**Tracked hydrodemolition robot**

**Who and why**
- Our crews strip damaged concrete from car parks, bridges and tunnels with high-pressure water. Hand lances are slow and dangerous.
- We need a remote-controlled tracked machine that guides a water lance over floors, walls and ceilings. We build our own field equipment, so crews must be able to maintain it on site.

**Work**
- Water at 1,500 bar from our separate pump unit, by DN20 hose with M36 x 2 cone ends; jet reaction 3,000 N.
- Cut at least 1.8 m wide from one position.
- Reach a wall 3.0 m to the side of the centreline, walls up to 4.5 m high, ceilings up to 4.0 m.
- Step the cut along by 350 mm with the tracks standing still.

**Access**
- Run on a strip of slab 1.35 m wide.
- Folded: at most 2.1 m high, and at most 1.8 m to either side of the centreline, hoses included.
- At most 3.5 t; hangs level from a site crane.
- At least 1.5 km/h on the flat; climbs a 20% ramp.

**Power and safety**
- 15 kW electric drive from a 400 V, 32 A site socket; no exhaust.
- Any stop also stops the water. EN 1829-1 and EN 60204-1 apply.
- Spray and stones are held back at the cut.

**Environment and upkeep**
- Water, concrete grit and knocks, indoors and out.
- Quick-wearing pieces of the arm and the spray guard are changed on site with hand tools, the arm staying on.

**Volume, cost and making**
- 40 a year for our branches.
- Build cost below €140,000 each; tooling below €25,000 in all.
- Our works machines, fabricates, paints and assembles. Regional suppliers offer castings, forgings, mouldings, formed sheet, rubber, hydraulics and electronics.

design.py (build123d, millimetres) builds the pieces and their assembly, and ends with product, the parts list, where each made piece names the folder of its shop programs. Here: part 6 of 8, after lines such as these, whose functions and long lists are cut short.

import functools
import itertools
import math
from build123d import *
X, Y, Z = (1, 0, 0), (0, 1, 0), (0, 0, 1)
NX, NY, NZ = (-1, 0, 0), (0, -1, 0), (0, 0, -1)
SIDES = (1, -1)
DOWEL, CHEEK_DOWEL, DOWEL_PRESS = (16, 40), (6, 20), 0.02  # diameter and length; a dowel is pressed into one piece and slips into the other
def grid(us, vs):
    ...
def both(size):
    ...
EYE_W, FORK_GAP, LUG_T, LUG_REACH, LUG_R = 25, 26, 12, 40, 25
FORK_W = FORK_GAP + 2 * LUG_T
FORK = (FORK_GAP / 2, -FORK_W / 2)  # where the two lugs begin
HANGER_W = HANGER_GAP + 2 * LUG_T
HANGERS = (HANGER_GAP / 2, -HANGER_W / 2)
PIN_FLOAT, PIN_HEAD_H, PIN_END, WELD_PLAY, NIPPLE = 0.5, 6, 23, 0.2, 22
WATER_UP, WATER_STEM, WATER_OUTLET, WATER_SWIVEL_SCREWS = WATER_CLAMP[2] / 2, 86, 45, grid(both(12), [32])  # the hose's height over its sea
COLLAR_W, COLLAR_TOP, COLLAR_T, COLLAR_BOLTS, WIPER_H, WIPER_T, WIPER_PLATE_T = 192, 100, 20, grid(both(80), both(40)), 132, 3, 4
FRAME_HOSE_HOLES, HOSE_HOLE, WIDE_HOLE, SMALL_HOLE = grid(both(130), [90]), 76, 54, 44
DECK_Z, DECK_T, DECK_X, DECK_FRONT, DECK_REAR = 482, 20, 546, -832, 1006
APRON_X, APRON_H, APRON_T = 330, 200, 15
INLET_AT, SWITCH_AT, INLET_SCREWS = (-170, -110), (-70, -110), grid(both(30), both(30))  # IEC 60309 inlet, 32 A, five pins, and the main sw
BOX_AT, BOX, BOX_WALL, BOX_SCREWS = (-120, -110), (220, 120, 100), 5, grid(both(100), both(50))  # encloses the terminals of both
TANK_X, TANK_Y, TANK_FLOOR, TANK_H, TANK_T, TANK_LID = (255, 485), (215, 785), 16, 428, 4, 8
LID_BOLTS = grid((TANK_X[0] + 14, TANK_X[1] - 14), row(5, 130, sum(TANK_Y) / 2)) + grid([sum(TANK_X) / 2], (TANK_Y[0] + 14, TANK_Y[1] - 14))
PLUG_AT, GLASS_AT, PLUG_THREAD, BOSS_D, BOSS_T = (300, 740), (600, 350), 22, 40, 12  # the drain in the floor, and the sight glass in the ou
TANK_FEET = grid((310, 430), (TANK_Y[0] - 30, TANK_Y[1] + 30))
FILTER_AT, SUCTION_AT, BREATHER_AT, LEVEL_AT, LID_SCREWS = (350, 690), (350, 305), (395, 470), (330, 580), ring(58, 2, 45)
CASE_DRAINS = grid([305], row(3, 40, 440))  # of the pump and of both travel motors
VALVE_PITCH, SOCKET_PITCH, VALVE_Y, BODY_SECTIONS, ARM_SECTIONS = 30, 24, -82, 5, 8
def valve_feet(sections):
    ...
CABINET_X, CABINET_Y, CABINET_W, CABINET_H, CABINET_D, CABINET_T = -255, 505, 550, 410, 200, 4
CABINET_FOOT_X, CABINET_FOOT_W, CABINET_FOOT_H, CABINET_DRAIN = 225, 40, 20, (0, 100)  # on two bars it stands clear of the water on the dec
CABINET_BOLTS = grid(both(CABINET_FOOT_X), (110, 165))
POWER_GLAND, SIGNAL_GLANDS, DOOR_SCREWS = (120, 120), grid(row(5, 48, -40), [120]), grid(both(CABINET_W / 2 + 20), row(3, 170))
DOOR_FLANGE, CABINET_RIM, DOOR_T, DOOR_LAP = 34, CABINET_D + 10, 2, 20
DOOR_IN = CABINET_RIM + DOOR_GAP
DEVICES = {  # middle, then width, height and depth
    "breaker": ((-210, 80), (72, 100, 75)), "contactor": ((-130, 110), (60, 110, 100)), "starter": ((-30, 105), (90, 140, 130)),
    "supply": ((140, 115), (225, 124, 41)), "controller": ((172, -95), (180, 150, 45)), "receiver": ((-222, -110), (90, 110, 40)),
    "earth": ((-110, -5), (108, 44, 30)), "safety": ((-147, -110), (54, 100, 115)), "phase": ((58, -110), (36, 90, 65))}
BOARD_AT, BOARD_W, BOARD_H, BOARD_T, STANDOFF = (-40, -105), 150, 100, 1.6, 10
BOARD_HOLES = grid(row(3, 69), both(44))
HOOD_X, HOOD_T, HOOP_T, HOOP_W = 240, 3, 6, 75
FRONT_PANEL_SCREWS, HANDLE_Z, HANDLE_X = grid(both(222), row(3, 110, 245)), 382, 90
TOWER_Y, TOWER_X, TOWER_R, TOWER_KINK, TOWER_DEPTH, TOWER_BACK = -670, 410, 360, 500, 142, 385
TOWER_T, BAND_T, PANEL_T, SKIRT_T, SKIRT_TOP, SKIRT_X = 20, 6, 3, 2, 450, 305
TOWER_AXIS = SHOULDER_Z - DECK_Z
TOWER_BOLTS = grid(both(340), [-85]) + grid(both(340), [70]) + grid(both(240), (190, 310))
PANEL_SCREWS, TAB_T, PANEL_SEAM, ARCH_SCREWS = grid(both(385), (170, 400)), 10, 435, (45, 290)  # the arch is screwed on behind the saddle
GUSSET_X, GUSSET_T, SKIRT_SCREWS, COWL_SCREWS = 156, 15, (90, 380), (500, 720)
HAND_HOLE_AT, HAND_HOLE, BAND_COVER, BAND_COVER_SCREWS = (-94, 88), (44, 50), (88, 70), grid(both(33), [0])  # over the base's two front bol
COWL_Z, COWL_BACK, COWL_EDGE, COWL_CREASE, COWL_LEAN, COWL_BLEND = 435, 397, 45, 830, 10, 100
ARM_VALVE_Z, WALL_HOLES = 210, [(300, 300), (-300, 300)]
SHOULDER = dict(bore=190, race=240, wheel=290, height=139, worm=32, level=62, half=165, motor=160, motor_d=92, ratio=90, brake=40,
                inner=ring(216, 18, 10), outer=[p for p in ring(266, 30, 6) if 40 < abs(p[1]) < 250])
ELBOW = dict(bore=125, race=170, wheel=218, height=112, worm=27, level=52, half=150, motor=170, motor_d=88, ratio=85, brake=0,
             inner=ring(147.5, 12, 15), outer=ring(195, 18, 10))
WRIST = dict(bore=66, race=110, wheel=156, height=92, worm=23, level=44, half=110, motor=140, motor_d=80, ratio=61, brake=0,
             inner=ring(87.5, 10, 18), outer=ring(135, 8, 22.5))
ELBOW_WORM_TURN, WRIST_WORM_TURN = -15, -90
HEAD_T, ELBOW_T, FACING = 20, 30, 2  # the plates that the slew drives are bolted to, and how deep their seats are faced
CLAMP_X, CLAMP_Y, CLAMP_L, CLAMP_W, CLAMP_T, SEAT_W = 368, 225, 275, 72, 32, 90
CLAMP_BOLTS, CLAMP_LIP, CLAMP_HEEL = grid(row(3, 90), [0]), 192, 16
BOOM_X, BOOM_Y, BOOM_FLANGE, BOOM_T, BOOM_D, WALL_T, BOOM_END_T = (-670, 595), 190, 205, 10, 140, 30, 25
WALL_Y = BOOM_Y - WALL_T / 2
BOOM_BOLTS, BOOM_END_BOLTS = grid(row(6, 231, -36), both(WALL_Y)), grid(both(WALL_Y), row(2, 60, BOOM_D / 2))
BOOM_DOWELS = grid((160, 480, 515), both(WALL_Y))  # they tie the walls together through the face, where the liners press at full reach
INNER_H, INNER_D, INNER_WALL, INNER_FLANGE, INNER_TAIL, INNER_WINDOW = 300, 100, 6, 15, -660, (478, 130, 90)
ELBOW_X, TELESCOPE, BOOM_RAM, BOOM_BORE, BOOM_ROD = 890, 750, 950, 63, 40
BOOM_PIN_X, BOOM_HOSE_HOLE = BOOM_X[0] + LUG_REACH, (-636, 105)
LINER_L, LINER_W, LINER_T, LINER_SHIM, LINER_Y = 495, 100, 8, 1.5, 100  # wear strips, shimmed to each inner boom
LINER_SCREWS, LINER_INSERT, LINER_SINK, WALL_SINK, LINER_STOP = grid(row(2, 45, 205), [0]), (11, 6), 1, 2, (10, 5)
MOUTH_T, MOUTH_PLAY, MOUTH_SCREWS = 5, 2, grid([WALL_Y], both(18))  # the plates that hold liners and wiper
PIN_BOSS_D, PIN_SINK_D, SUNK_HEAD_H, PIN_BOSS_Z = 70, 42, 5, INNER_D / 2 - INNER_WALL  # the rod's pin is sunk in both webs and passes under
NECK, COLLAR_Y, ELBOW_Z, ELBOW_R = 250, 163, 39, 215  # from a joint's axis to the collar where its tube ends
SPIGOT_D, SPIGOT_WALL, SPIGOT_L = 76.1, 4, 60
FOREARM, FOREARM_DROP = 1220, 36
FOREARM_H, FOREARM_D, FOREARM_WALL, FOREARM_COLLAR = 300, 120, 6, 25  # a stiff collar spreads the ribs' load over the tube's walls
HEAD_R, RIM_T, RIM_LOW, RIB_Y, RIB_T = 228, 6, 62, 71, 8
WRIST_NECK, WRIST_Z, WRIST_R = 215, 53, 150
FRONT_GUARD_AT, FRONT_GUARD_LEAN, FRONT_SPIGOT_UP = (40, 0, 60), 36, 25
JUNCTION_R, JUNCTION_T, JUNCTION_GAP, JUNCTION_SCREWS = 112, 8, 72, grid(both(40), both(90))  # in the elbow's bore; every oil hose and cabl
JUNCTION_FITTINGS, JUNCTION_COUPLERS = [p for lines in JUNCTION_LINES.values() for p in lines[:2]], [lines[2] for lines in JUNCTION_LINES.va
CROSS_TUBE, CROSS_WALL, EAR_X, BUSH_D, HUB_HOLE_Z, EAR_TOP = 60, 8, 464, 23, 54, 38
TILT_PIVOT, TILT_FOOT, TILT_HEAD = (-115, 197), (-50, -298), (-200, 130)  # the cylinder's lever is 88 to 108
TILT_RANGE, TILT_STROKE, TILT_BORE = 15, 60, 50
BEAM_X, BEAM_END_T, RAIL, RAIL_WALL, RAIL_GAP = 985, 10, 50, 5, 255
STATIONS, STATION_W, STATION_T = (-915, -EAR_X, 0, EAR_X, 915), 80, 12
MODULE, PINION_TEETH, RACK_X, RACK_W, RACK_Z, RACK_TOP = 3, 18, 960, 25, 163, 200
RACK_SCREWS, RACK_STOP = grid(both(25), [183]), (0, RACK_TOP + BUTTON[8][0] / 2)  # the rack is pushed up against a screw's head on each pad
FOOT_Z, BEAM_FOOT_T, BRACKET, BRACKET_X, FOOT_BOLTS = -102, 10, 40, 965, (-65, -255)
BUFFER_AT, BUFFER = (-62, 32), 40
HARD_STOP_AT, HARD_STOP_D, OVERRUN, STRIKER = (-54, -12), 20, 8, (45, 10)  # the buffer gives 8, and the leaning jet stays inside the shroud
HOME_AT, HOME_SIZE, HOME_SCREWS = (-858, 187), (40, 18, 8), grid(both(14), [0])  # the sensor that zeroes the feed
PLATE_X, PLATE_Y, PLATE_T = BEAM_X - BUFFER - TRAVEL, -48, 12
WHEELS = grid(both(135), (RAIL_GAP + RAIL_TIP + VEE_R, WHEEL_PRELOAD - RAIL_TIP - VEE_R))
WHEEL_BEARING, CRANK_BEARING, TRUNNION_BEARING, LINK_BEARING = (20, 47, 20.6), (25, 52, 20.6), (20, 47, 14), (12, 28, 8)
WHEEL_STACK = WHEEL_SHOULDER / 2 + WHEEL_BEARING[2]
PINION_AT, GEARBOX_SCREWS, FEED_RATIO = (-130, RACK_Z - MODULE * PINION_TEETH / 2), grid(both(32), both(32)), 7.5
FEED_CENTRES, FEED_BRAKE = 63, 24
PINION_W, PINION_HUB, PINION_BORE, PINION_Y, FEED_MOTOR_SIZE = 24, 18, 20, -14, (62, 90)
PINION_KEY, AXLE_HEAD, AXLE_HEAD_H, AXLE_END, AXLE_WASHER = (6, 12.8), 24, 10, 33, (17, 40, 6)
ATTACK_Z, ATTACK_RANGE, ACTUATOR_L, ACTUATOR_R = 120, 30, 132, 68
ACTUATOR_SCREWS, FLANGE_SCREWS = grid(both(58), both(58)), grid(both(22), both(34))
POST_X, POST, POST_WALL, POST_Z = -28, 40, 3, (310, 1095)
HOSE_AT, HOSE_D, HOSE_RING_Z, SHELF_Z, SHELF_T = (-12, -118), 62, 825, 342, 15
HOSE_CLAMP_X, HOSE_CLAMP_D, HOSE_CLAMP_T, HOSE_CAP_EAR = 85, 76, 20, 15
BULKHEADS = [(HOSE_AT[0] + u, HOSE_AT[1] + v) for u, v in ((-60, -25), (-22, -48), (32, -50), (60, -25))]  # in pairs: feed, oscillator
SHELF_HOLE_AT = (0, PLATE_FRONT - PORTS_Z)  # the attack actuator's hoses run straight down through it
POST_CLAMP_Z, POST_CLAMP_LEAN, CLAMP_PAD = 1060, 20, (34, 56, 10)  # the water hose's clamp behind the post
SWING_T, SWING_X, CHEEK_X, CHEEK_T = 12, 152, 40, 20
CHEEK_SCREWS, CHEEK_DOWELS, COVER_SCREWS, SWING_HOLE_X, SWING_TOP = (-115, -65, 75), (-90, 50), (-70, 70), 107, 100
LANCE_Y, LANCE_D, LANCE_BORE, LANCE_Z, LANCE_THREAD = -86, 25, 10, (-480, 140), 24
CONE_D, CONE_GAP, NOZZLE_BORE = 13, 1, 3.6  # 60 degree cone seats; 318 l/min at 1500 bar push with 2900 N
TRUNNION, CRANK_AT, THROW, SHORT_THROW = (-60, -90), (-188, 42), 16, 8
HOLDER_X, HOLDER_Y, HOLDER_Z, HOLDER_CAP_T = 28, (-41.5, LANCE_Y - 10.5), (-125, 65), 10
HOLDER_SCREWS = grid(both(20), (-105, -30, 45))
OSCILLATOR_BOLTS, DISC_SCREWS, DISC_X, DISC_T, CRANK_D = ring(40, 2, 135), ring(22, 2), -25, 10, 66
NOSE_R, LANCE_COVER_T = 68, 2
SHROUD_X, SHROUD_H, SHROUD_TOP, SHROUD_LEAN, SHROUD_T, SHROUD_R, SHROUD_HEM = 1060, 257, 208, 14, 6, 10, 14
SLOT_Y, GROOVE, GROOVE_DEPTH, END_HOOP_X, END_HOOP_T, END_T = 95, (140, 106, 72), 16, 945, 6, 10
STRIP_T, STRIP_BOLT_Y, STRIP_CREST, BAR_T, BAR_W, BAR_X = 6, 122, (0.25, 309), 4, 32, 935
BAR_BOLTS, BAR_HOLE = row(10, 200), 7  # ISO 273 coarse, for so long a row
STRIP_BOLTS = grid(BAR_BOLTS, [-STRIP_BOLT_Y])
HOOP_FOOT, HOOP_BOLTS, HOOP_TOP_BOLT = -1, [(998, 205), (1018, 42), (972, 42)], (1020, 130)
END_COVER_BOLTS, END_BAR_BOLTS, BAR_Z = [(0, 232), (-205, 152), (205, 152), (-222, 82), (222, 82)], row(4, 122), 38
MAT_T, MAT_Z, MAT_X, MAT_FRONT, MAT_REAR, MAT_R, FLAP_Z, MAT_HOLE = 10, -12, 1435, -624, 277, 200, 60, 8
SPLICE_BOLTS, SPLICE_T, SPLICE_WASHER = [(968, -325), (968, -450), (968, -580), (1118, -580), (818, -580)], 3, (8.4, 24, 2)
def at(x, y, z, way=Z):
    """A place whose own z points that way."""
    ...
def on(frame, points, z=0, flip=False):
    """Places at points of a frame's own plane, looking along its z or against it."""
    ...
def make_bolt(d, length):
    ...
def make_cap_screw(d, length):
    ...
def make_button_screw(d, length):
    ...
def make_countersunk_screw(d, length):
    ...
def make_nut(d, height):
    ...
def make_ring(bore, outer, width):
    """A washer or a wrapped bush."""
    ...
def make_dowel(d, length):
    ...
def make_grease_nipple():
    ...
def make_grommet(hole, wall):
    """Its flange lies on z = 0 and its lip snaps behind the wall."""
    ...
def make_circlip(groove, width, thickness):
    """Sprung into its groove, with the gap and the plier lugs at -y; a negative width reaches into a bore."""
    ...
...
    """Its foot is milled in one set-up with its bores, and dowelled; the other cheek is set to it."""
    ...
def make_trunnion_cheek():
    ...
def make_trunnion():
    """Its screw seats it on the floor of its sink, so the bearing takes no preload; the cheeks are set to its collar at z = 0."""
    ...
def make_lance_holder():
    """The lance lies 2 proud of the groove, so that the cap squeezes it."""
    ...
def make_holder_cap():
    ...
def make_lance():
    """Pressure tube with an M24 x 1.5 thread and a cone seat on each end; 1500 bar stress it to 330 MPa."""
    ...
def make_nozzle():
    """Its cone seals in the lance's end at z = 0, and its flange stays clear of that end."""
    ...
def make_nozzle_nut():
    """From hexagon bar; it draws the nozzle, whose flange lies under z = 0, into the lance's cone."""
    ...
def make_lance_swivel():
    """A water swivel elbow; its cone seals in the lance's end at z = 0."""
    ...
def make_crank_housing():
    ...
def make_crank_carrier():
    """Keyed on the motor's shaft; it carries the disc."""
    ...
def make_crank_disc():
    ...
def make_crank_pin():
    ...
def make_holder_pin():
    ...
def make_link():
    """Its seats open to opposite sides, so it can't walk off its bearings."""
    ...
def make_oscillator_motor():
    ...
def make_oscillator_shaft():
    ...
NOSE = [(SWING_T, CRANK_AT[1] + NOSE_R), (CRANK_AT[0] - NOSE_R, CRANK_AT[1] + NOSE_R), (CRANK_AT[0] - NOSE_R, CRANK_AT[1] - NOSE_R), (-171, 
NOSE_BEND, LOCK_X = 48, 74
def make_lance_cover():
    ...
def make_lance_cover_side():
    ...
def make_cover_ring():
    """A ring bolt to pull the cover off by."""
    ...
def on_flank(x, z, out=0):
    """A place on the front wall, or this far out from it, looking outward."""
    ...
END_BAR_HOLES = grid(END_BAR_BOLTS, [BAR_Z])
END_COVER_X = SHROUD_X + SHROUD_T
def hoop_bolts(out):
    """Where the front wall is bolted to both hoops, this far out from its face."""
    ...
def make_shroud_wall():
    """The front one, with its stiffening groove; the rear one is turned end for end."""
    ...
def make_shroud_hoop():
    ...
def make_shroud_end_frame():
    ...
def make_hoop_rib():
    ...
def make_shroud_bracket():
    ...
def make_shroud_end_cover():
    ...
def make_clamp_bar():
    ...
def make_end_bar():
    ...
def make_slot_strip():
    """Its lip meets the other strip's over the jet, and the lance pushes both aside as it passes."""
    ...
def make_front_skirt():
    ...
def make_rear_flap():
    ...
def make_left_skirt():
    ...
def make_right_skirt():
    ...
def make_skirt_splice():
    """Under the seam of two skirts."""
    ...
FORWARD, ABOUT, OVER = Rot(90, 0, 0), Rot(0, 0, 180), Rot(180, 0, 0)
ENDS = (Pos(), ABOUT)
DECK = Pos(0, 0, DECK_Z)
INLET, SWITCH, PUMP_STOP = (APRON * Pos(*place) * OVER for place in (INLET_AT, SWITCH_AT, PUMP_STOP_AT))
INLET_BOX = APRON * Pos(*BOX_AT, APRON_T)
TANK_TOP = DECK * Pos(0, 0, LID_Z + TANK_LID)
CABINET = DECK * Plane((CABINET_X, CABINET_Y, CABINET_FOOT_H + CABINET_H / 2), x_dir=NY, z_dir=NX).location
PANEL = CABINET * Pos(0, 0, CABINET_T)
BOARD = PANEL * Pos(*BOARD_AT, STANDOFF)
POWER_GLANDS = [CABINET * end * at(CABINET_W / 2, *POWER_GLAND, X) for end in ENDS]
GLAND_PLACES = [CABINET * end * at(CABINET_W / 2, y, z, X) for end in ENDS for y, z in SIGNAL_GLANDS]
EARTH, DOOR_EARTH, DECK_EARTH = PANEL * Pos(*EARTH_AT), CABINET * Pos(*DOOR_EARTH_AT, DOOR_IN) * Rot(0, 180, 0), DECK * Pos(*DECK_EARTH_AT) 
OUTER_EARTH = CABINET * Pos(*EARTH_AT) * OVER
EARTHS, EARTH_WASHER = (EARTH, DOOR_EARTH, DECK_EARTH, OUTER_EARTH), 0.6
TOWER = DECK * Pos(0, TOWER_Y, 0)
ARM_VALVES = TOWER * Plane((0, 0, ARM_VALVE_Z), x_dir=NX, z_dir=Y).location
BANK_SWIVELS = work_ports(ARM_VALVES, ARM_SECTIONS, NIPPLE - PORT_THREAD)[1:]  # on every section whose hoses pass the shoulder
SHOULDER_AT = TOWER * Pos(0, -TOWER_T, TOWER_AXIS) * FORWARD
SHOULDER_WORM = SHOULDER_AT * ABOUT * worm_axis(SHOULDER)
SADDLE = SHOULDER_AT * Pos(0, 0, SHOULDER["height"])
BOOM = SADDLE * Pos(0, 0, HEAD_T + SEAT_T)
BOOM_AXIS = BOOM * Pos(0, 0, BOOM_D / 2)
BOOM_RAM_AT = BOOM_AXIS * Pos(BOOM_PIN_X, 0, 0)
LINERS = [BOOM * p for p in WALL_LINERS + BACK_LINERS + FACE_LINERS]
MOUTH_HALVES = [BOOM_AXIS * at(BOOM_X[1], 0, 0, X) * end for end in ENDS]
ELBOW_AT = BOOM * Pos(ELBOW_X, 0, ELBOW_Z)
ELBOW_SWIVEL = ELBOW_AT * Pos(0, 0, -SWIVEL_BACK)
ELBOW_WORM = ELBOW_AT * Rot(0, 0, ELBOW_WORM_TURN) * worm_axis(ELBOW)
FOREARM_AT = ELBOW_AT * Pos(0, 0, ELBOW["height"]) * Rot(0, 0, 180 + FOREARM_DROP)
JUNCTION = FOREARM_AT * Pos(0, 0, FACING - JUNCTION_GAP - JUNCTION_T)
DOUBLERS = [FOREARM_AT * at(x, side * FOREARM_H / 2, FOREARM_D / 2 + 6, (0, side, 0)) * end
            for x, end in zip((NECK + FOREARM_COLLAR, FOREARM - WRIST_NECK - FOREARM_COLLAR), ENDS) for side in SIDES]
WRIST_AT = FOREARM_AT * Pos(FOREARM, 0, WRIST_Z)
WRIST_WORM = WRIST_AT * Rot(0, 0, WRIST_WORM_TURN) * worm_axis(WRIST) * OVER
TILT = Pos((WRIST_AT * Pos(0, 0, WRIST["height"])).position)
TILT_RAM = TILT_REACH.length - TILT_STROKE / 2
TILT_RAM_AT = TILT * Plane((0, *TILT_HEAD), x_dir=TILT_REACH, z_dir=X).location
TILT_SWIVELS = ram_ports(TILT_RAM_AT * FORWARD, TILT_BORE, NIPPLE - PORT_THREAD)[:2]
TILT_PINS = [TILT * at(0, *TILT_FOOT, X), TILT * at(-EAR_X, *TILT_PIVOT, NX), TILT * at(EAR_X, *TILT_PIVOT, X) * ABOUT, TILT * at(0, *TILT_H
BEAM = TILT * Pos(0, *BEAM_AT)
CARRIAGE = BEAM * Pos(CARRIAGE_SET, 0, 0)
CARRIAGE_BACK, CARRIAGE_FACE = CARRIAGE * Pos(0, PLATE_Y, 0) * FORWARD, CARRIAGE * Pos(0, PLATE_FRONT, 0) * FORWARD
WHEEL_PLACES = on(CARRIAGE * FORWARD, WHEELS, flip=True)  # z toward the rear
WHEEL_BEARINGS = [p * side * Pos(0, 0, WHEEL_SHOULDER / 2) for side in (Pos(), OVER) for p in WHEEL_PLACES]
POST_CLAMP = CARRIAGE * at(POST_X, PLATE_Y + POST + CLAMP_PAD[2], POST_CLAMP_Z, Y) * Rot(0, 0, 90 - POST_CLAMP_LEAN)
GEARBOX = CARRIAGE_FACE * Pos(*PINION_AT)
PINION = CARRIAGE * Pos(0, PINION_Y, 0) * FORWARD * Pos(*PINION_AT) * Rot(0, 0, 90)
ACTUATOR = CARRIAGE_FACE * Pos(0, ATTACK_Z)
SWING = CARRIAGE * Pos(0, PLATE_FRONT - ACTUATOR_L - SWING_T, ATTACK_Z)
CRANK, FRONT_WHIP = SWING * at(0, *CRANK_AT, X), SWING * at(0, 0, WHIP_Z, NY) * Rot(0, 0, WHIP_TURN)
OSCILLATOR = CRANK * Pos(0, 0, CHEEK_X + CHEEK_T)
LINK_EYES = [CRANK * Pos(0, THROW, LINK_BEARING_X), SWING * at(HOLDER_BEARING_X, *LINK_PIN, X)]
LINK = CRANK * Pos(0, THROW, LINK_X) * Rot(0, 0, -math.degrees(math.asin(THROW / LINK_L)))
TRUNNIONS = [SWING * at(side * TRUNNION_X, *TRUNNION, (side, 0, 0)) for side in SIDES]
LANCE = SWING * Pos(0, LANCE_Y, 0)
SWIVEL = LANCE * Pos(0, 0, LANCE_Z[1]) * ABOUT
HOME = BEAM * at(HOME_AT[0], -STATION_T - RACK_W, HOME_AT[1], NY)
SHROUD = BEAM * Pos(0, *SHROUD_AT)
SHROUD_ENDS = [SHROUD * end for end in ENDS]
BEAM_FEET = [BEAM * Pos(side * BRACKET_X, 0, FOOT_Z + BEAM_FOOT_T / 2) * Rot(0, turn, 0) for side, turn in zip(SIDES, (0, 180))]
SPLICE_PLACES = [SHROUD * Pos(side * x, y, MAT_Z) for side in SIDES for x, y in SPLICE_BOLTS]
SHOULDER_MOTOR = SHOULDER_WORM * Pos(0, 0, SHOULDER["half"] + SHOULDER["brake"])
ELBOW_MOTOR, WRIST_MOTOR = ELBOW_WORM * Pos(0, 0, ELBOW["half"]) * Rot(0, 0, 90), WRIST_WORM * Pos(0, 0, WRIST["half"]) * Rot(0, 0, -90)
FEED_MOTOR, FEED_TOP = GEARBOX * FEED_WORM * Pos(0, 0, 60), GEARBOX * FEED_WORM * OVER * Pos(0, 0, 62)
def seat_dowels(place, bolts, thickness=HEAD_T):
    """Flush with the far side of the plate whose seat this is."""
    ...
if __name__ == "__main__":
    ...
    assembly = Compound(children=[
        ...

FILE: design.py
        # Oil tank
        DECK * make_tank_shell(),  # Tank shell-1
        DECK * make_tank_side(),  # Tank side-1
        *[DECK * Pos(sum(TANK_X) / 2, y, 0) * end * make_tank_end() for y, end in zip(TANK_Y, ENDS)],  # Tank end
        DECK * make_tank_baffle(),  # Tank baffle-1
        DECK * make_tank_rim(),  # Tank rim-1
        *[DECK * p * make_tank_boss() for p in TANK_BOSSES],  # Tank boss
        DECK * TANK_BOSSES[0] * Pos(0, 0, BOSS_T) * make_drain_plug(),  # Drain plug-1
        DECK * TANK_BOSSES[1] * Pos(0, 0, BOSS_T) * make_sight_glass(),  # Sight glass-1
        DECK * make_tank_gasket(),  # Tank gasket-1
        DECK * make_tank_lid(),  # Tank lid-1
        *[p * make_bolt(8, 20) for p in on(TANK_TOP, LID_BOLTS)],  # Lid bolt
        *[p * make_bolt(10, 20) for p in on(DECK, TANK_FEET, TANK_T)],  # Tank bolt
        TANK_TOP * Pos(*FILTER_AT) * tank_insert(220, 20, NX),  # Return filter-1
        TANK_TOP * Pos(*SUCTION_AT) * tank_insert(390, 30, NY),  # Suction strainer-1
        TANK_TOP * Pos(*BREATHER_AT) * make_breather(),  # Breather-1
        *[p * make_bolt(8, 20) for place in (FILTER_AT, SUCTION_AT, BREATHER_AT) for p in on(TANK_TOP * Pos(*place), LID_SCREWS, 10)],  # Filter bolt
        TANK_TOP * Pos(*LEVEL_AT) * make_level_switch(),  # Level switch-1
        *[p * make_bulkhead_fitting() for p in on(TANK_TOP, CASE_DRAINS)],  # Bulkhead fitting

        # Cabinet
        CABINET * make_cabinet_body(),  # Cabinet body-1
        *[CABINET * end * make_cabinet_end() for end in ENDS],  # Cabinet end
        *[CABINET * Pos(x, -CABINET_H / 2) * make_cabinet_foot() for x in both(CABINET_FOOT_X)],  # Cabinet foot
        CABINET * at(CABINET_DRAIN[0], -CABINET_H / 2, CABINET_DRAIN[1], NY) * make_cabinet_drain(),  # Cabinet drain-1
        *[CABINET * at(x, CABINET_T - CABINET_H / 2, z, Y) * make_bolt(8, 40) for x, z in CABINET_BOLTS],  # Cabinet bolt
        PANEL * Pos(*DEVICES["breaker"][0]) * device("breaker"),  # Main breaker-1
        PANEL * Pos(*DEVICES["contactor"][0]) * device("contactor"),  # Main contactor-1
        PANEL * Pos(*DEVICES["starter"][0]) * device("starter"),  # Soft starter-1
        PANEL * Pos(*DEVICES["supply"][0]) * device("supply"),  # Power supply-1
        PANEL * Pos(*DEVICES["controller"][0]) * device("controller"),  # Controller-1
        PANEL * Pos(*DEVICES["receiver"][0]) * device("receiver"),  # Radio receiver-1
        PANEL * Pos(*DEVICES["earth"][0]) * device("earth"),  # Earth terminals-1
        PANEL * Pos(*DEVICES["safety"][0]) * device("safety"),  # Safety relay-1
        PANEL * Pos(*DEVICES["phase"][0]) * device("phase"),  # Phase relay-1
        *[p * make_cap_screw(4, 8) for name in DEVICES for p in on(PANEL, device_screws(name), 4)],  # Device screw
        EARTH * make_ring(5.3, 10, EARTH_WASHER),  # Earth washer-1
        EARTH * Pos(0, 0, EARTH_WASHER) * make_earth_lug(),  # Earth lug-1
        EARTH * Pos(0, 0, EARTH_WASHER + 1) * make_cap_screw(5, 16),  # Earth screw-1
        OUTER_EARTH * make_ring(5.3, 10, EARTH_WASHER),  # Earth washer-2
        OUTER_EARTH * Pos(0, 0, EARTH_WASHER) * make_earth_lug(),  # Earth lug-2
        DECK_EARTH * make_ring(5.3, 10, EARTH_WASHER),  # Earth washer-3
        DECK_EARTH * Pos(0, 0, EARTH_WASHER) * make_earth_lug(),  # Earth lug-3
        OUTER_EARTH * Pos(0, 0, EARTH_WASHER + 1) * make_nut(5, 6),  # Earth nut-1
        DECK_EARTH * Pos(0, 0, EARTH_WASHER + 1) * make_cap_screw(5, 16),  # Earth screw-2
        *[p * make_standoff() for p in on(BOARD, BOARD_HOLES, -STANDOFF)],  # Standoff
        BOARD * make_relay_board(),  # Relay board-1
        *[p * make_cap_screw(3, 6) for p in on(BOARD, BOARD_HOLES, BOARD_T)],  # Board screw
        *[p * make_gland(25, 17) for p in POWER_GLANDS],  # Power gland
        *[p * make_gland(16, 8) for p in GLAND_PLACES],  # Signal gland

        # Door
        CABINET * make_cabinet_door(),  # Cabinet door-1
        CABINET * make_door_gasket(),  # Door gasket-1
        *[p * make_door_spacer() for p in on(CABINET, DOOR_SCREWS, CABINET_RIM)],  # Door spacer
        DOOR_EARTH * OVER * Pos(0, 0, DOOR_T) * make_cap_screw(5, 16),  # Earth screw-3
        DOOR_EARTH * make_ring(5.3, 10, EARTH_WASHER),  # Earth washer-4
        DOOR_EARTH * Pos(0, 0, EARTH_WASHER) * make_earth_lug(),  # Earth lug-4
        DOOR_EARTH * Pos(0, 0, EARTH_WASHER + 1) * make_nut(5, 6),  # Earth nut-2
        *[p * make_button_screw(6, 20) for p in on(CABINET, DOOR_SCREWS, DOOR_IN + DOOR_T)],  # Door screw

        # Mains connection
        INLET * make_mains_inlet(),  # Mains inlet-1
        SWITCH * make_main_switch(),  # Main switch-1
        SWITCH * make_switch_handle(),  # Switch handle-1
        PUMP_STOP * make_pump_stop_socket(),  # Pump stop socket-1
        *[p * make_cap_screw(5, 16) for place in (INLET, SWITCH, PUMP_STOP) for p in on(place, INLET_SCREWS, 6)],  # Inlet screw
        INLET_BOX * make_inlet_box(),  # Inlet box-1
        INLET_BOX * BOX_GLAND * make_gland(25, 17),  # Power gland-3

        *[p * make_cap_screw(5, 30) for p in on(INLET_BOX, BOX_SCREWS, -APRON_T, True)],  # Box screw

        # Tower
        TOWER * make_tower_base(),  # Tower base-1
        TOWER * make_tower_wall(),  # Tower wall-1
        *[TOWER * Pos(x, 0, 0) * make_tower_gusset() for x in both(GUSSET_X + GUSSET_T / 2)],  # Tower gusset
        TOWER * make_tower_band(),  # Tower band-1
        *[TOWER * Pos(x, -TOWER_DEPTH, z) * FORWARD * Rot(0, 0, 180 * (x < 0)) * make_panel_tab() for x, z in PANEL_SCREWS],  # Panel tab
        *[TOWER * FORWARD * p * Pos(0, 0, TOWER_DEPTH) * make_panel_tab() for p in ARCH_TABS],  # Panel tab
        *[TOWER * Pos(0, -TOWER_DEPTH / 2, TOWER_AXIS) * end * FORWARD * Rot(0, 0, 14) * make_lifting_eye() for end in ENDS],  # Lifting eye
        *[p * make_dowel(*DOWEL) for p in seat_dowels(SHOULDER_AT, SHOULDER["inner"])],  # Dowel
        *[p * make_bolt(16, 40) for p in on(TOWER, TOWER_BOLTS[:2], TOWER_T)],  # Flange bolt
        *[p * make_bolt(16, 40) for p in on(TOWER, TOWER_BOLTS[2:], TOWER_T)],  # Flange bolt
        *[TOWER * at(x, 0, z, Y) * make_grommet(HOSE_HOLE, DECK_T) for x, z in WALL_HOLES],  # Deck grommet
        SHOULDER_AT * slew_housing(SHOULDER, 180),  # Shoulder gear case-1
        SHOULDER_AT * slew_ring(SHOULDER),  # Shoulder ring-1
        SHOULDER_WORM * slew_worm(SHOULDER),  # Shoulder worm-1
        SHOULDER_WORM * Pos(0, 0, SHOULDER["half"]) * make_slew_brake(),  # Shoulder brake-1
        SHOULDER_MOTOR * make_orbital_motor(SHOULDER["motor_d"], SHOULDER["motor"]),  # Shoulder motor-1
        SHOULDER_MOTOR * make_orbital_rotor(SHOULDER["motor_d"], SHOULDER["motor"], SHOULDER["brake"]),  # Shoulder motor shaft-1
        SHOULDER_WORM * OVER * Pos(0, 0, SHOULDER["half"]) * make_encoder(),  # Shoulder encoder-1
        *[p * make_cap_screw(16, 45) for p in on(SHOULDER_AT, SHOULDER["inner"], -HEAD_T, True)],  # Slew bolt
        ARM_VALVES * valve_bank(ARM_SECTIONS),  # Arm valve bank-1
        *[p * make_port_swivel() for pair in BANK_SWIVELS for p in pair],  # Port swivel
        *[p * make_cap_screw(8, 30) for p in on(ARM_VALVES, valve_feet(ARM_SECTIONS), 14)],  # Valve screw
        TOWER * make_tower_panel(),  # Tower panel-1
        *[p * make_button_screw(8, 12) for p in on(TOWER * FORWARD, PANEL_SCREWS, TOWER_DEPTH + PANEL_T)],  # Dark cover bolt
        TOWER * make_tower_arch(),  # Tower arch-1
        *[TOWER * FORWARD * p * Pos(0, 0, TOWER_DEPTH + PANEL_T) * make_button_screw(8, 12) for p in ARCH_TABS],  # Dark cover bolt
        TOWER * make_tower_skirt(),  # Tower skirt-1
        *[TOWER * p * make_button_screw(6, 10) for p in lap_screws(TOWER_X + SKIRT_T)],  # Panel screw
        *[TOWER * p * make_band_cover() for p in hand_holes(TOWER_X)],  # Band cover
        *[TOWER * p * make_button_screw(6, 10) for cover in hand_holes(TOWER_X) for p in on(cover, BAND_COVER_SCREWS, SKIRT_T)],  # Panel screw
        *[TOWER * at(x, TOWER_BACK, z, Y) * make_button_screw(6, 16) for x, z in grid(both(GUSSET_X + GUSSET_T / 2), SKIRT_SCREWS)],  # Cowl screw
        TOWER * make_tower_cowl(),  # Tower cowl-1
        *[TOWER * at(x, COWL_BACK, z, Y) * make_ring(6.4, 18, 1.6) for x, z in grid(both(GUSSET_X + GUSSET_T / 2), COWL_SCREWS)],  # Cowl washer
        *[TOWER * at(x, COWL_BACK + 1.6, z, Y) * make_button_screw(6, 16) for x, z in grid(both(GUSSET_X + GUSSET_T / 2), COWL_SCREWS)],  # Cowl screw

        # Saddle
        SADDLE * make_saddle(),  # Saddle-1
        *[SADDLE * end * Pos(0, 0, FACING + 1) * make_ring_guard() for end in ENDS],  # Ring guard
        *[p * make_dowel(*DOWEL) for p in seat_dowels(SADDLE * OVER, SHOULDER["outer"])],  # Dowel
        *[p * make_cap_screw(16, 45) for p in on(SADDLE, SHOULDER["outer"], HEAD_T)],  # Ring screw
        *[BOOM * p * make_clamp_seat() for p in CLAMPS],  # Clamp seat

        # Outer boom
        BOOM * make_boom_back(),  # Boom back-1
        BOOM * make_boom_end(),  # Boom end-1
        *[BOOM_AXIS * Pos(BOOM_X[0], 0, z) * make_lug() for z in FORK],  # Lug
        *[BOOM * Pos(0, y, 0) * make_boom_wall() for y in both(WALL_Y)],  # Boom wall
        *[p * make_bolt(12, 45) for p in on(BOOM * at(BOOM_X[0] - BOOM_END_T, 0, 0, X), BOOM_END_BOLTS, flip=True)],  # Boom end bolt
        *[p * make_dowel(*DOWEL) for p in on(BOOM, BOOM_DOWELS, BOOM_D - DOWEL[1])],  # Dowel
        BOOM * at(*BOOM_HOSE_HOLE, 0, NZ) * make_grommet(SMALL_HOLE, BOOM_T),  # Boom grommet-1
        *[BOOM * Pos(0, y, 0) * make_rear_guard_lug() for y in both(SPIGOT_D / 2 + 3)],  # Rear guard lug
        BOOM * REAR_GUARD * make_guard_spigot(),  # Guard spigot-1
        *[BOOM * p * make_boom_clamp() for p in CLAMPS],  # Boom clamp
        *[p * make_bolt(16, 90) for clamp in CLAMPS for p in on(BOOM * clamp, CLAMP_BOLTS, CLAMP_T)],  # Clamp bolt
        *[BOOM * p * make_liner_stop() for p in WALL_LINERS],  # Liner stop
        *[p * make_liner_shim() for p in LINERS],  # Liner shim
        *[p * Pos(0, 0, LINER_SHIM) * make_boom_liner() for p in LINERS],  # Boom liner
        *[p * make_liner_insert() for liner in LINERS for p in on(liner, LINER_SCREWS, LINER_SHIM)],  # Liner insert
        *[p * make_countersunk_screw(8, 35) for p in liner_screws(LINERS[:2], WALL_T - WALL_SINK)],  # Wall liner screw
        *[p * make_countersunk_screw(8, 16) for p in liner_screws(LINERS[2:], BOOM_T - LINER_SINK)],  # Liner screw
        *[p * Pos(0, 0, z) * make_mouth_plate() for z in (0, MOUTH_T + WIPER_T) for p in MOUTH_HALVES],  # Mouth plate
        *[p * Pos(0, 0, MOUTH_T) * make_boom_wiper() for p in MOUTH_HALVES],  # Boom wiper
        *[p * make_cap_screw(10, 30) for half in MOUTH_HALVES for p in on(half, MOUTH_SCREWS, 2 * MOUTH_T + WIPER_T)],  # Mouth screw
        BOOM * BOOM_CLAMP * make_water_clamp(),  # Water clamp-4
        *[p * make_cap_screw(6, 35) for p in clamp_screws([BOOM * BOOM_CLAMP])],  # Water clamp screw
        BOOM * SHOULDER_SWIVEL * make_water_swivel(),  # Water swivel-1
        *[p * make_cap_screw(8, 45) for p in on(BOOM * SHOULDER_SWIVEL, WATER_SWIVEL_SCREWS, 2 * WATER_UP)],  # Water swivel screw

        # Telescope
        BOOM_AXIS * make_inner_boom(),  # Inner boom-1
        BOOM_AXIS * make_inner_boom_back(),  # Inner boom back-1
        *[BOOM_AXIS * Pos(0, y, 0) * make_inner_boom_flange() for y in both((INNER_H - INNER_FLANGE) / 2)],  # Inner boom flange
        *[BOOM_AXIS * Pos(*INNER_PIN, z) * make_pin_boss() for z in (PIN_BOSS_Z - LUG_T, -PIN_BOSS_Z)],  # Pin boss
        ELBOW_AT * make_elbow_collar(),  # Elbow collar-1
        ELBOW_AT * make_elbow_plate(),  # Elbow plate-1
        *[ELBOW_AT * Pos(0, y, 0) * make_elbow_rib() for y in both((INNER_H - INNER_FLANGE) / 2)],  # Elbow rib
        ELBOW_AT * make_swivel_bracket(),  # Swivel bracket-1
        ELBOW_SWIVEL * make_water_swivel(),  # Water swivel-2
        *[p * make_cap_screw(8, 45) for p in on(ELBOW_SWIVEL, WATER_SWIVEL_SCREWS, 2 * WATER_UP)],  # Water swivel screw
        *[p * make_dowel(*DOWEL) for p in seat_dowels(ELBOW_AT, ELBOW["inner"], ELBOW_T)],  # Dowel
        BOOM_RAM_AT * make_ram_barrel(BOOM_BORE, BOOM_ROD, TELESCOPE, BOOM_RAM),  # Boom cylinder barrel-1
        BOOM_RAM_AT * make_ram_rod(BOOM_BORE, BOOM_ROD, TELESCOPE, BOOM_RAM, 2 * (PIN_BOSS_Z - LUG_T) - 1),  # Boom cylinder rod-1
        BOOM_AXIS * Pos(*INNER_PIN, PIN_BOSS_Z) * make_boom_pin(),  # Boom pin-1
        BOOM_AXIS * Pos(*INNER_PIN, -PIN_BOSS_Z - PIN_FLOAT) * OVER * make_circlip(19, 2.6, 1.2),  # Pin circlip-1
        BOOM_RAM_AT * Pos(0, 0, FORK_W / 2) * make_pin(),  # Pin-7
        BOOM_RAM_AT * OVER * Pos(0, 0, FORK_W / 2 + PIN_FLOAT) * make_nut(16, 19),  # Pin nut-11
        BOOM * make_boom_face(),  # Boom face-1
        *[p * make_bolt(12, 35) for p in on(BOOM, BOOM_BOLTS, BOOM_D)],  # Boom bolt
        BOOM * REAR_GUARD * make_hose_guard(),  # Hose guard-1

        # Elbow
        ELBOW_AT * slew_housing(ELBOW, ELBOW_WORM_TURN),  # Elbow gear case-1
        FOREARM_AT * Pos(0, 0, -ELBOW["height"]) * slew_ring(ELBOW),  # Elbow ring-1
        ELBOW_WORM * slew_worm(ELBOW),  # Elbow worm-1
        ELBOW_MOTOR * make_orbital_motor(ELBOW["motor_d"], ELBOW["motor"]),  # Elbow motor-1
        ELBOW_MOTOR * make_orbital_rotor(ELBOW["motor_d"], ELBOW["motor"]),  # Elbow motor shaft-1
        ELBOW_WORM * OVER * Pos(0, 0, ELBOW["half"]) * make_encoder(),  # Elbow encoder-1
        *[p * make_cap_screw(16, 50) for p in on(ELBOW_AT, ELBOW["inner"], -ELBOW_T, True)],  # Elbow bolt

        # Forearm
        FOREARM_AT * make_forearm_tube(),  # Forearm tube-1
        *[FOREARM_AT * Pos(x, 0, 0) * make_forearm_collar() for x in (NECK, FOREARM - WRIST_NECK - FOREARM_COLLAR)],  # Forearm collar
        *[p * make_forearm_doubler() for p in DOUBLERS],  # Forearm doubler
        FOREARM_AT * make_forearm_head(),  # Forearm head-1
        *[FOREARM_AT * Pos(0, y, 0) * make_forearm_rib() for y in both(RIB_Y + RIB_T / 2)],  # Forearm rib
        FOREARM_AT * make_forearm_rim(),  # Forearm rim-1
        FOREARM_AT * FRONT_GUARD * Pos(0, 0, FRONT_SPIGOT_UP - 37) * make_front_guard_bracket(),  # Front guard bracket-1
        FOREARM_AT * FRONT_GUARD * Pos(0, 0, FRONT_SPIGOT_UP) * make_guard_spigot(),  # Guard spigot-2
        WRIST_AT * make_wrist_plate(),  # Wrist plate-1
        WRIST_AT * make_wrist_rim(),  # Wrist rim-1
        *[WRIST_AT * Pos(0, y, 0) * make_wrist_rib() for y in both(FOREARM_H / 2 - FOREARM_WALL)],  # Wrist rib
        *[p * make_dowel(*DOWEL) for p in seat_dowels(FOREARM_AT * OVER, ELBOW["outer"]) + seat_dowels(WRIST_AT, WRIST["inner"])],  # Dowel
        WRIST_AT * slew_housing(WRIST, WRIST_WORM_TURN),  # Wrist gear case-1
        TILT * FORWARD * Pos(0, 0, -WRIST["height"]) * slew_ring(WRIST),  # Wrist ring-1
        WRIST_WORM * slew_worm(WRIST),  # Wrist worm-1
        WRIST_MOTOR * make_orbital_motor(WRIST["motor_d"], WRIST["motor"]),  # Wrist motor-1
        WRIST_MOTOR * make_orbital_rotor(WRIST["motor_d"], WRIST["motor"]),  # Wrist motor shaft-1
        WRIST_WORM * OVER * Pos(0, 0, WRIST["half"]) * make_encoder(),  # Wrist encoder-1
        *[p * make_cap_screw(16, 45) for p in on(WRIST_AT, WRIST["inner"], -HEAD_T, True)],  # Slew bolt
        *[p * make_cap_screw(16, 45) for p in on(FOREARM_AT, ELBOW["outer"], HEAD_T)],  # Ring screw
        FOREARM_AT * FRONT_GUARD * make_hose_guard(),  # Hose guard-2

        # Hose junction in the elbow
        JUNCTION * make_junction_plate(),  # Junction plate-1
        *[p * make_junction_spacer() for p in on(JUNCTION, JUNCTION_SCREWS, JUNCTION_T)],  # Junction spacer
        *[p * make_cap_screw(8, 90) for p in on(JUNCTION, JUNCTION_SCREWS, flip=True)],  # Junction screw
        *[p * make_swivel_fitting() for p in on(JUNCTION, JUNCTION_FITTINGS, flip=True)],  # Swivel fitting
        *[p * make_sensor_coupler() for p in on(JUNCTION, JUNCTION_COUPLERS, flip=True)],  # Sensor coupler
        JUNCTION * OVER * make_grommet(SMALL_HOLE, JUNCTION_T),  # Junction grommet-1

        # Tilt frame
        TILT * Pos(0, TUBE_Y, 0) * make_cross_tube(),  # Cross tube-1
        TILT * make_tilt_hub(),  # Tilt hub-1
        *[TILT * Pos(x, 0, 0) * make_tilt_lever() for x in FORK],  # Tilt lever
        *[TILT * Pos(x, 0, 0) * make_tilt_ear() for x in both(EAR_X)],  # Tilt ear
        *[p * Pos(0, 0, w / 2) * make_pin_stop() for p, w in zip(TILT_PINS, (FORK_W, HANGER_W, HANGER_W, FORK_W))],  # Pin stop
        *[p * make_dowel(*DOWEL) for p in seat_dowels(TILT * FORWARD * OVER, WRIST["outer"])],  # Dowel
        TILT * at(0, -FACING, HUB_HOLE_Z, Y) * make_grommet(SMALL_HOLE, HEAD_T - FACING),  # Hub grommet-1
        *[p * make_cap_screw(16, 45) for p in on(TILT * FORWARD, WRIST["outer"], HEAD_T)],  # Slew bolt
        *[TILT * at(x - EYE_W / 2, *TILT_PIVOT, X) * make_tilt_bush() for x in both(EAR_X)],  # Tilt bush
        *[TILT * Pos(x, *TILT_PIVOT) * Pos(0, 0, EAR_TOP) * make_grease_nipple() for x in both(EAR_X)],  # Grease nipple
        TILT_RAM_AT * make_ram_barrel(TILT_BORE, 25, TILT_STROKE, TILT_RAM, 90),  # Tilt cylinder barrel-1
        TILT_RAM_AT * Pos(TILT_STROKE / 2, 0, 0) * make_ram_rod(TILT_BORE, 25, TILT_STROKE, TILT_RAM),  # Tilt cylinder rod-1
        *[p * make_port_swivel() for p in TILT_SWIVELS],  # Port swivel
        TILT_PINS[0] * Pos(0, 0, FORK_W / 2) * make_pin(),  # Pin-8
        TILT_PINS[0] * OVER * Pos(0, 0, FORK_W / 2 + PIN_FLOAT) * make_nut(16, 19),  # Pin nut-12

        # Feed beam
        *[BEAM * Pos(0, 0, z) * Rot(45, 0, 0) * make_beam_rail() for z in (0, RAIL_GAP)],  # Beam rail
        *[BEAM * Pos(station + x, 0, 0) * make_beam_web() for station in STATIONS[::4] for x in FORK],  # Beam web
        *[BEAM * Pos(station + x, 0, 0) * make_beam_hanger() for station in both(EAR_X) for x in HANGERS],  # Beam hanger
        *[BEAM * Pos(x, 0, 0) * make_beam_ram_lug() for x in FORK],  # Beam ram lug
        *[BEAM * Pos(x, 0, 0) * make_rack_pad() for x in STATIONS],  # Rack pad
        *[BEAM * Pos(x, 0, 0) * make_beam_end() for x in both(BEAM_X + BEAM_END_T / 2)],  # Beam end
        *[p * make_beam_foot() for p in BEAM_FEET],  # Beam foot
        *[BEAM * at(side * BEAM_X, *HARD_STOP_AT, (-side, 0, 0)) * make_carriage_stop() for side in SIDES],  # Carriage stop
        TILT_PINS[1] * Pos(0, 0, HANGER_W / 2) * make_tilt_pin(),  # Tilt pin-1
        TILT_PINS[1] * OVER * Pos(0, 0, HANGER_W / 2 + PIN_FLOAT) * make_nut(16, 19),  # Pin nut-13
        TILT_PINS[2] * Pos(0, 0, HANGER_W / 2) * make_tilt_pin(),  # Tilt pin-2
        TILT_PINS[2] * OVER * Pos(0, 0, HANGER_W / 2 + PIN_FLOAT) * make_nut(16, 19),  # Pin nut-14
        TILT_PINS[3] * Pos(0, 0, FORK_W / 2) * make_pin(),  # Pin-9
        TILT_PINS[3] * OVER * Pos(0, 0, FORK_W / 2 + PIN_FLOAT) * make_nut(16, 19),  # Pin nut-15
        BEAM * make_rack(),  # Rack-1
        HOME * make_home_sensor(),  # Home sensor-1
        *[p * make_cap_screw(3, 10) for p in on(HOME, HOME_SCREWS, HOME_SIZE[2] / 2)],  # Sensor screw
        *[p * make_button_screw(8, 35) for x in STATIONS for p in on(BEAM * Pos(x, 0, 0) * FORWARD, RACK_SCREWS, STATION_T + RACK_W)],  # Rack screw
        *[p * make_button_screw(8, 12) for x in STATIONS for p in on(BEAM * Pos(x, 0, 0) * FORWARD, [RACK_STOP], STATION_T)],  # Rack stop screw
        *[BEAM * at(side * BEAM_X, *BUFFER_AT, (-side, 0, 0)) * make_buffer() for side in SIDES],  # Buffer

        # Carriage wheels
        *[p * make_carriage_wheel() for p in WHEEL_PLACES],  # Carriage wheel
        *[p * make_inner_ring(*WHEEL_BEARING) for p in WHEEL_BEARINGS],  # Wheel bearing inner ring
        *[p * make_outer_ring(*WHEEL_BEARING) for p in WHEEL_BEARINGS],  # Wheel bearing outer ring
        *[p * make_distance_ring() for p in WHEEL_PLACES],  # Distance ring
        *[p * Pos(0, 0, PLATE_Y) * make_wheel_spacer() for p in WHEEL_PLACES],  # Wheel spacer
        *[p * Pos(0, 0, WHEEL_STACK) * make_wheel_axle() for p in WHEEL_PLACES],  # Wheel axle

        # Carriage
        CARRIAGE * make_carriage_plate(),  # Carriage plate-1
        *[CARRIAGE * Pos(side * (PLATE_X - STRIKER[1] / 2), *BUFFER_AT) * make_striker() for side in SIDES],  # Striker
        CARRIAGE * make_hose_shelf(),  # Hose shelf-1
        CARRIAGE * Pos(POST_X, PLATE_Y + POST / 2, 0) * make_hose_post(),  # Hose post-1
        CARRIAGE * Pos(0, 0, HOSE_RING_Z) * make_hose_saddle(),  # Hose saddle-1
        POST_CLAMP * Pos(0, 0, -CLAMP_PAD[2]) * make_clamp_pad(),  # Clamp pad-1
        POST_CLAMP * make_water_clamp(),  # Water clamp-5
        *[p * make_cap_screw(6, 35) for p in clamp_screws([POST_CLAMP])],  # Water clamp screw
        CARRIAGE * Pos(*SHELF_HOLE_AT, SHELF_Z + SHELF_T) * make_grommet(WIDE_HOLE, SHELF_T),  # Shelf grommet-1
        GEARBOX * make_feed_gearbox(),  # Feed gearbox-1
        GEARBOX * make_feed_wheel(),  # Feed wheel-1
        GEARBOX * FEED_WORM * make_feed_worm(),  # Feed worm-1
        FEED_MOTOR * make_orbital_motor(*FEED_MOTOR_SIZE),  # Feed motor-1
        FEED_MOTOR * make_orbital_rotor(*FEED_MOTOR_SIZE),  # Feed motor shaft-1
        FEED_TOP * make_feed_brake(),  # Feed brake-1
        FEED_TOP * Pos(0, 0, FEED_BRAKE) * make_feed_encoder(),  # Feed encoder-1
        PINION * make_pinion(),  # Pinion-1
        PINION * at(PINION_BORE / 2 + 8.5, 0, PINION_W + PINION_HUB / 2, X) * make_set_screw(6, 6),  # Set screw-1
        *[p * make_countersunk_screw(8, 25) for p in on(CARRIAGE_BACK * Pos(*PINION_AT), GEARBOX_SCREWS, flip=True)],  # Gearbox screw
        ACTUATOR * make_attack_actuator(),  # Attack actuator-1
        ACTUATOR * make_attack_shaft(),  # Attack shaft-1
        ACTUATOR * ACCUMULATOR * make_accumulator(),  # Accumulator-1
        *[p * make_countersunk_screw(10, 25) for p in on(CARRIAGE_BACK * Pos(0, ATTACK_Z), ACTUATOR_SCREWS, flip=True)],  # Actuator screw
        CARRIAGE * Pos(0, 0, HOSE_RING_Z) * make_hose_cap(),  # Hose cap-1
        *[CARRIAGE * Pos(0, 0, HOSE_RING_Z) * p * make_bolt(8, 30) for p in hose_clamp_bolts(HOSE_CAP_EAR)],  # Hose clamp bolt
        *[p * make_bulkhead_fitting() for p in on(CARRIAGE, BULKHEADS, SHELF_Z + SHELF_T)],  # Bulkhead fitting
        *[CARRIAGE * at(x, PLATE_Y - PLATE_T / 2, z - WHEEL_BEARING[0] / 2 - 25, NZ) * make_set_screw(8, 25) for x, z in WHEELS[1::2]],  # Wheel adjuster

        *[p * make_ring(*AXLE_WASHER) for p in on(CARRIAGE_FACE, WHEELS)],  # Wheel washer
        *[p * make_nut(16, 19) for p in on(CARRIAGE_FACE, WHEELS, AXLE_WASHER[2])],  # Pin nut

        # Lance unit
        SWING * make_swing_plate(),  # Swing plate-1
        SWING * at(SWING_HOLE_X, SWING_T, CRANK_AT[1], Y) * make_grommet(WIDE_HOLE, SWING_T),  # Swing grommet-1
        FRONT_WHIP * make_lifting_ring(),  # Whip ring-1
        SWING * Pos(CHEEK_MID, 0, 0) * make_crank_cheek(),  # Crank cheek-1
        *[SWING * at(CHEEK_MID, 8, z, NY) * make_dowel(*CHEEK_DOWEL) for z in CHEEK_DOWELS],  # Cheek dowel
        CRANK * make_crank_carrier(),  # Crank carrier-1
        CRANK * make_crank_housing(),  # Crank housing-1
        CRANK * Pos(0, 0, CRANK_SEAT) * make_inner_ring(*CRANK_BEARING),  # Crank bearing inner ring-1
        CRANK * Pos(0, 0, CRANK_SEAT) * make_outer_ring(*CRANK_BEARING),  # Crank bearing outer ring-1
        CRANK * Pos(0, 0, CRANK_SEAT + CRANK_BEARING[2]) * make_circlip(23.9, 3, 1.2),  # Crank circlip-1
        CRANK * make_crank_disc(),  # Crank disc-1
        *[p * make_button_screw(8, 25) for p in on(CRANK, DISC_SCREWS, DISC_X, True)],  # Disc screw
        OSCILLATOR * make_oscillator_motor(),  # Oscillator motor-1
        OSCILLATOR * make_oscillator_shaft(),  # Oscillator shaft-1
        *[p * make_cap_screw(8, 40) for p in on(OSCILLATOR, OSCILLATOR_BOLTS, 8)],  # Oscillator screw
        SWING * Pos(-CHEEK_MID, 0, 0) * make_trunnion_cheek(),  # Trunnion cheek-1
        *[p * make_cap_screw(8, 25) for p in on(SWING * FORWARD, SWING_SCREWS, -SWING_T, True)],  # Cheek screw
        *[p * make_cap_screw(12, 25) for p in on(SWING * FORWARD, FLANGE_SCREWS)],  # Flange screw
        *[p * Pos(0, 0, -TRUNNION_BEARING[2]) * make_inner_ring(*TRUNNION_BEARING) for p in TRUNNIONS],  # Trunnion bearing inner ring
        *[p * Pos(0, 0, -TRUNNION_BEARING[2]) * make_outer_ring(*TRUNNION_BEARING) for p in TRUNNIONS],  # Trunnion bearing outer ring

        # Lance holder
        SWING * make_lance_holder(),  # Lance holder-1
        LANCE * make_lance(),  # Lance-1
        SWING * make_holder_cap(),  # Holder cap-1
        *[p * make_button_screw(8, 25) for p in on(SWING * FORWARD, HOLDER_SCREWS, LANCE_D / 2 - LANCE_Y + HOLDER_CAP_T)],  # Cap screw
        *[p * make_trunnion() for p in TRUNNIONS],  # Trunnion
        *[p * Pos(0, 0, 5) * make_cap_screw(10, 60) for p in TRUNNIONS],  # Trunnion screw

        # Link
        LINK * make_link(),  # Link-1
        *[p * make_inner_ring(*LINK_BEARING) for p in LINK_EYES],  # Link bearing inner ring
        *[p * make_outer_ring(*LINK_BEARING) for p in LINK_EYES],  # Link bearing outer ring
        LINK_EYES[0] * make_crank_pin(),  # Crank pin-1
        LINK_EYES[1] * make_holder_pin(),  # Holder pin-1
        *[p * OVER * make_button_screw(8, 30) for p in LINK_EYES],  # Link screw
        LANCE * Pos(0, 0, LANCE_Z[0]) * make_nozzle(),  # Nozzle-1
        LANCE * Pos(0, 0, LANCE_Z[0] - CONE_GAP) * make_nozzle_nut(),  # Nozzle nut-1
        SWIVEL * make_lance_swivel(),  # Lance swivel-1

        # Lance cover
        SWING * make_lance_cover(),  # Lance cover-1
        *[SWING * Pos(x, 0, 0) * make_lance_cover_side() for x in both(SWING_X + 1.5)],  # Lance cover side
        SWING * at(LOCK_X, NOSE[1][0], CRANK_AT[1], NY) * make_cover_ring(),  # Cover ring-1
        SWING * at(LOCK_X, NOSE[1][0] + LANCE_COVER_T, CRANK_AT[1], Y) * make_nut(10, 11),  # Lock nut M10-1
        *[SWING * at(side * (SWING_X + 3), SWING_T / 2, z, (side, 0, 0)) * make_button_screw(6, 16) for side in SIDES for z in COVER_SCREWS],  # Cowl screw

        # Shroud
        *[p * make_shroud_wall() for p in SHROUD_ENDS],  # Shroud wall
        SHROUD * make_shroud_hoop(),  # Shroud hoop-1
        SHROUD * make_shroud_end_frame(),  # Shroud end frame-1
        *[SHROUD * Pos(HOOP_BOLTS[0][0] - 3, 0, 0) * end * make_hoop_rib() for end in ENDS],  # Hoop rib
        BEAM * Pos(BRACKET_X, 0, FOOT_Z) * make_shroud_bracket(),  # Shroud bracket-1
        SHROUD * ABOUT * make_shroud_hoop(),  # Shroud hoop-2
        SHROUD * ABOUT * make_shroud_end_frame(),  # Shroud end frame-2
        *[SHROUD * ABOUT * Pos(HOOP_BOLTS[0][0] - 3, 0, 0) * end * make_hoop_rib() for end in ENDS],  # Hoop rib
        BEAM * Pos(-BRACKET_X, 0, FOOT_Z) * make_shroud_bracket(),  # Shroud bracket-2
        *[end * p * make_bolt(8, 25) for end in SHROUD_ENDS for p in hoop_bolts(END_HOOP_T)],  # Hoop bolt
        *[end * p * OVER * make_nut(8, 9) for end in SHROUD_ENDS for p in hoop_bolts(-SHROUD_T)],  # Hoop nut
        *[p * make_shroud_end_cover() for p in SHROUD_ENDS],  # Shroud end cover
        *[end * at(END_COVER_X, y, z, X) * make_button_screw(8, 16) for end in SHROUD_ENDS for y, z in END_COVER_BOLTS],  # End cover screw
        *[p * make_slot_strip() for p in SHROUD_ENDS],  # Slot strip
        *[end * Pos(0, -STRIP_BOLT_Y, SHROUD_H + STRIP_T) * make_clamp_bar() for end in SHROUD_ENDS],  # Clamp bar
        *[p * make_bolt(6, 30) for end in SHROUD_ENDS for p in on(end, STRIP_BOLTS, SHROUD_H - SHROUD_T, True)],  # Strip screw
        *[p * make_nut(6, 7) for end in SHROUD_ENDS for p in on(end, STRIP_BOLTS, SHROUD_H + STRIP_T + BAR_T)],  # Strip nut
        SHROUD * make_front_skirt(),  # Front skirt-1
        SHROUD * ABOUT * on_flank(0, BAR_Z) * make_rear_flap(),  # Rear flap-1
        *[end * on_flank(0, BAR_Z, MAT_T) * make_clamp_bar() for end in SHROUD_ENDS],  # Clamp bar
        *[end * on_flank(x, BAR_Z, MAT_T + BAR_T) * make_button_screw(6, 20) for end in SHROUD_ENDS for x in BAR_BOLTS],  # Skirt screw
        SHROUD * make_left_skirt(),  # Left skirt-1
        SHROUD * make_right_skirt(),  # Right skirt-1
        *[p * make_end_bar() for p in SHROUD_ENDS],  # End bar
        *[end * at(END_COVER_X + MAT_T + BAR_T, y, z, X) * make_button_screw(6, 20) for end in SHROUD_ENDS for y, z in END_BAR_HOLES],  # Skirt screw
        *[SHROUD * Pos(x, 0, MAT_Z) * make_skirt_splice() for x in both(SPLICE_BOLTS[0][0])],  # Skirt splice
        *[p * Pos(0, 0, -SPLICE_T) * OVER * make_button_screw(8, 30) for p in SPLICE_PLACES],  # Splice screw
        *[p * Pos(0, 0, MAT_T) * make_ring(*SPLICE_WASHER) for p in SPLICE_PLACES],  # Splice washer
        *[p * Pos(0, 0, MAT_T + SPLICE_WASHER[2]) * make_nut(8, 9) for p in SPLICE_PLACES],  # Splice nut
        *[p * make_bolt(12, 30) for p in on(BEAM, grid(both(BRACKET_X), FOOT_BOLTS), FOOT_Z + BEAM_FOOT_T)],  # Foot bolt

        # Hood
        DECK * make_hood_top(),  # Hood top-1
        *[DECK * Pos(x, 0, 0) * make_hood_hoop() for x in both(HOOD_X - HOOP_T / 2)],  # Hood hoop
        DECK * make_hood_tail(),  # Hood tail-1
        DECK * make_hood_rear(),  # Hood rear-1
        DECK * REAR_SLOPE.location * make_louvre_panel(),  # Louvre panel-1
        DECK * HOOD_FRONT.location * Pos(0, HANDLE_Z) * make_hood_handle(),  # Hood handle-1
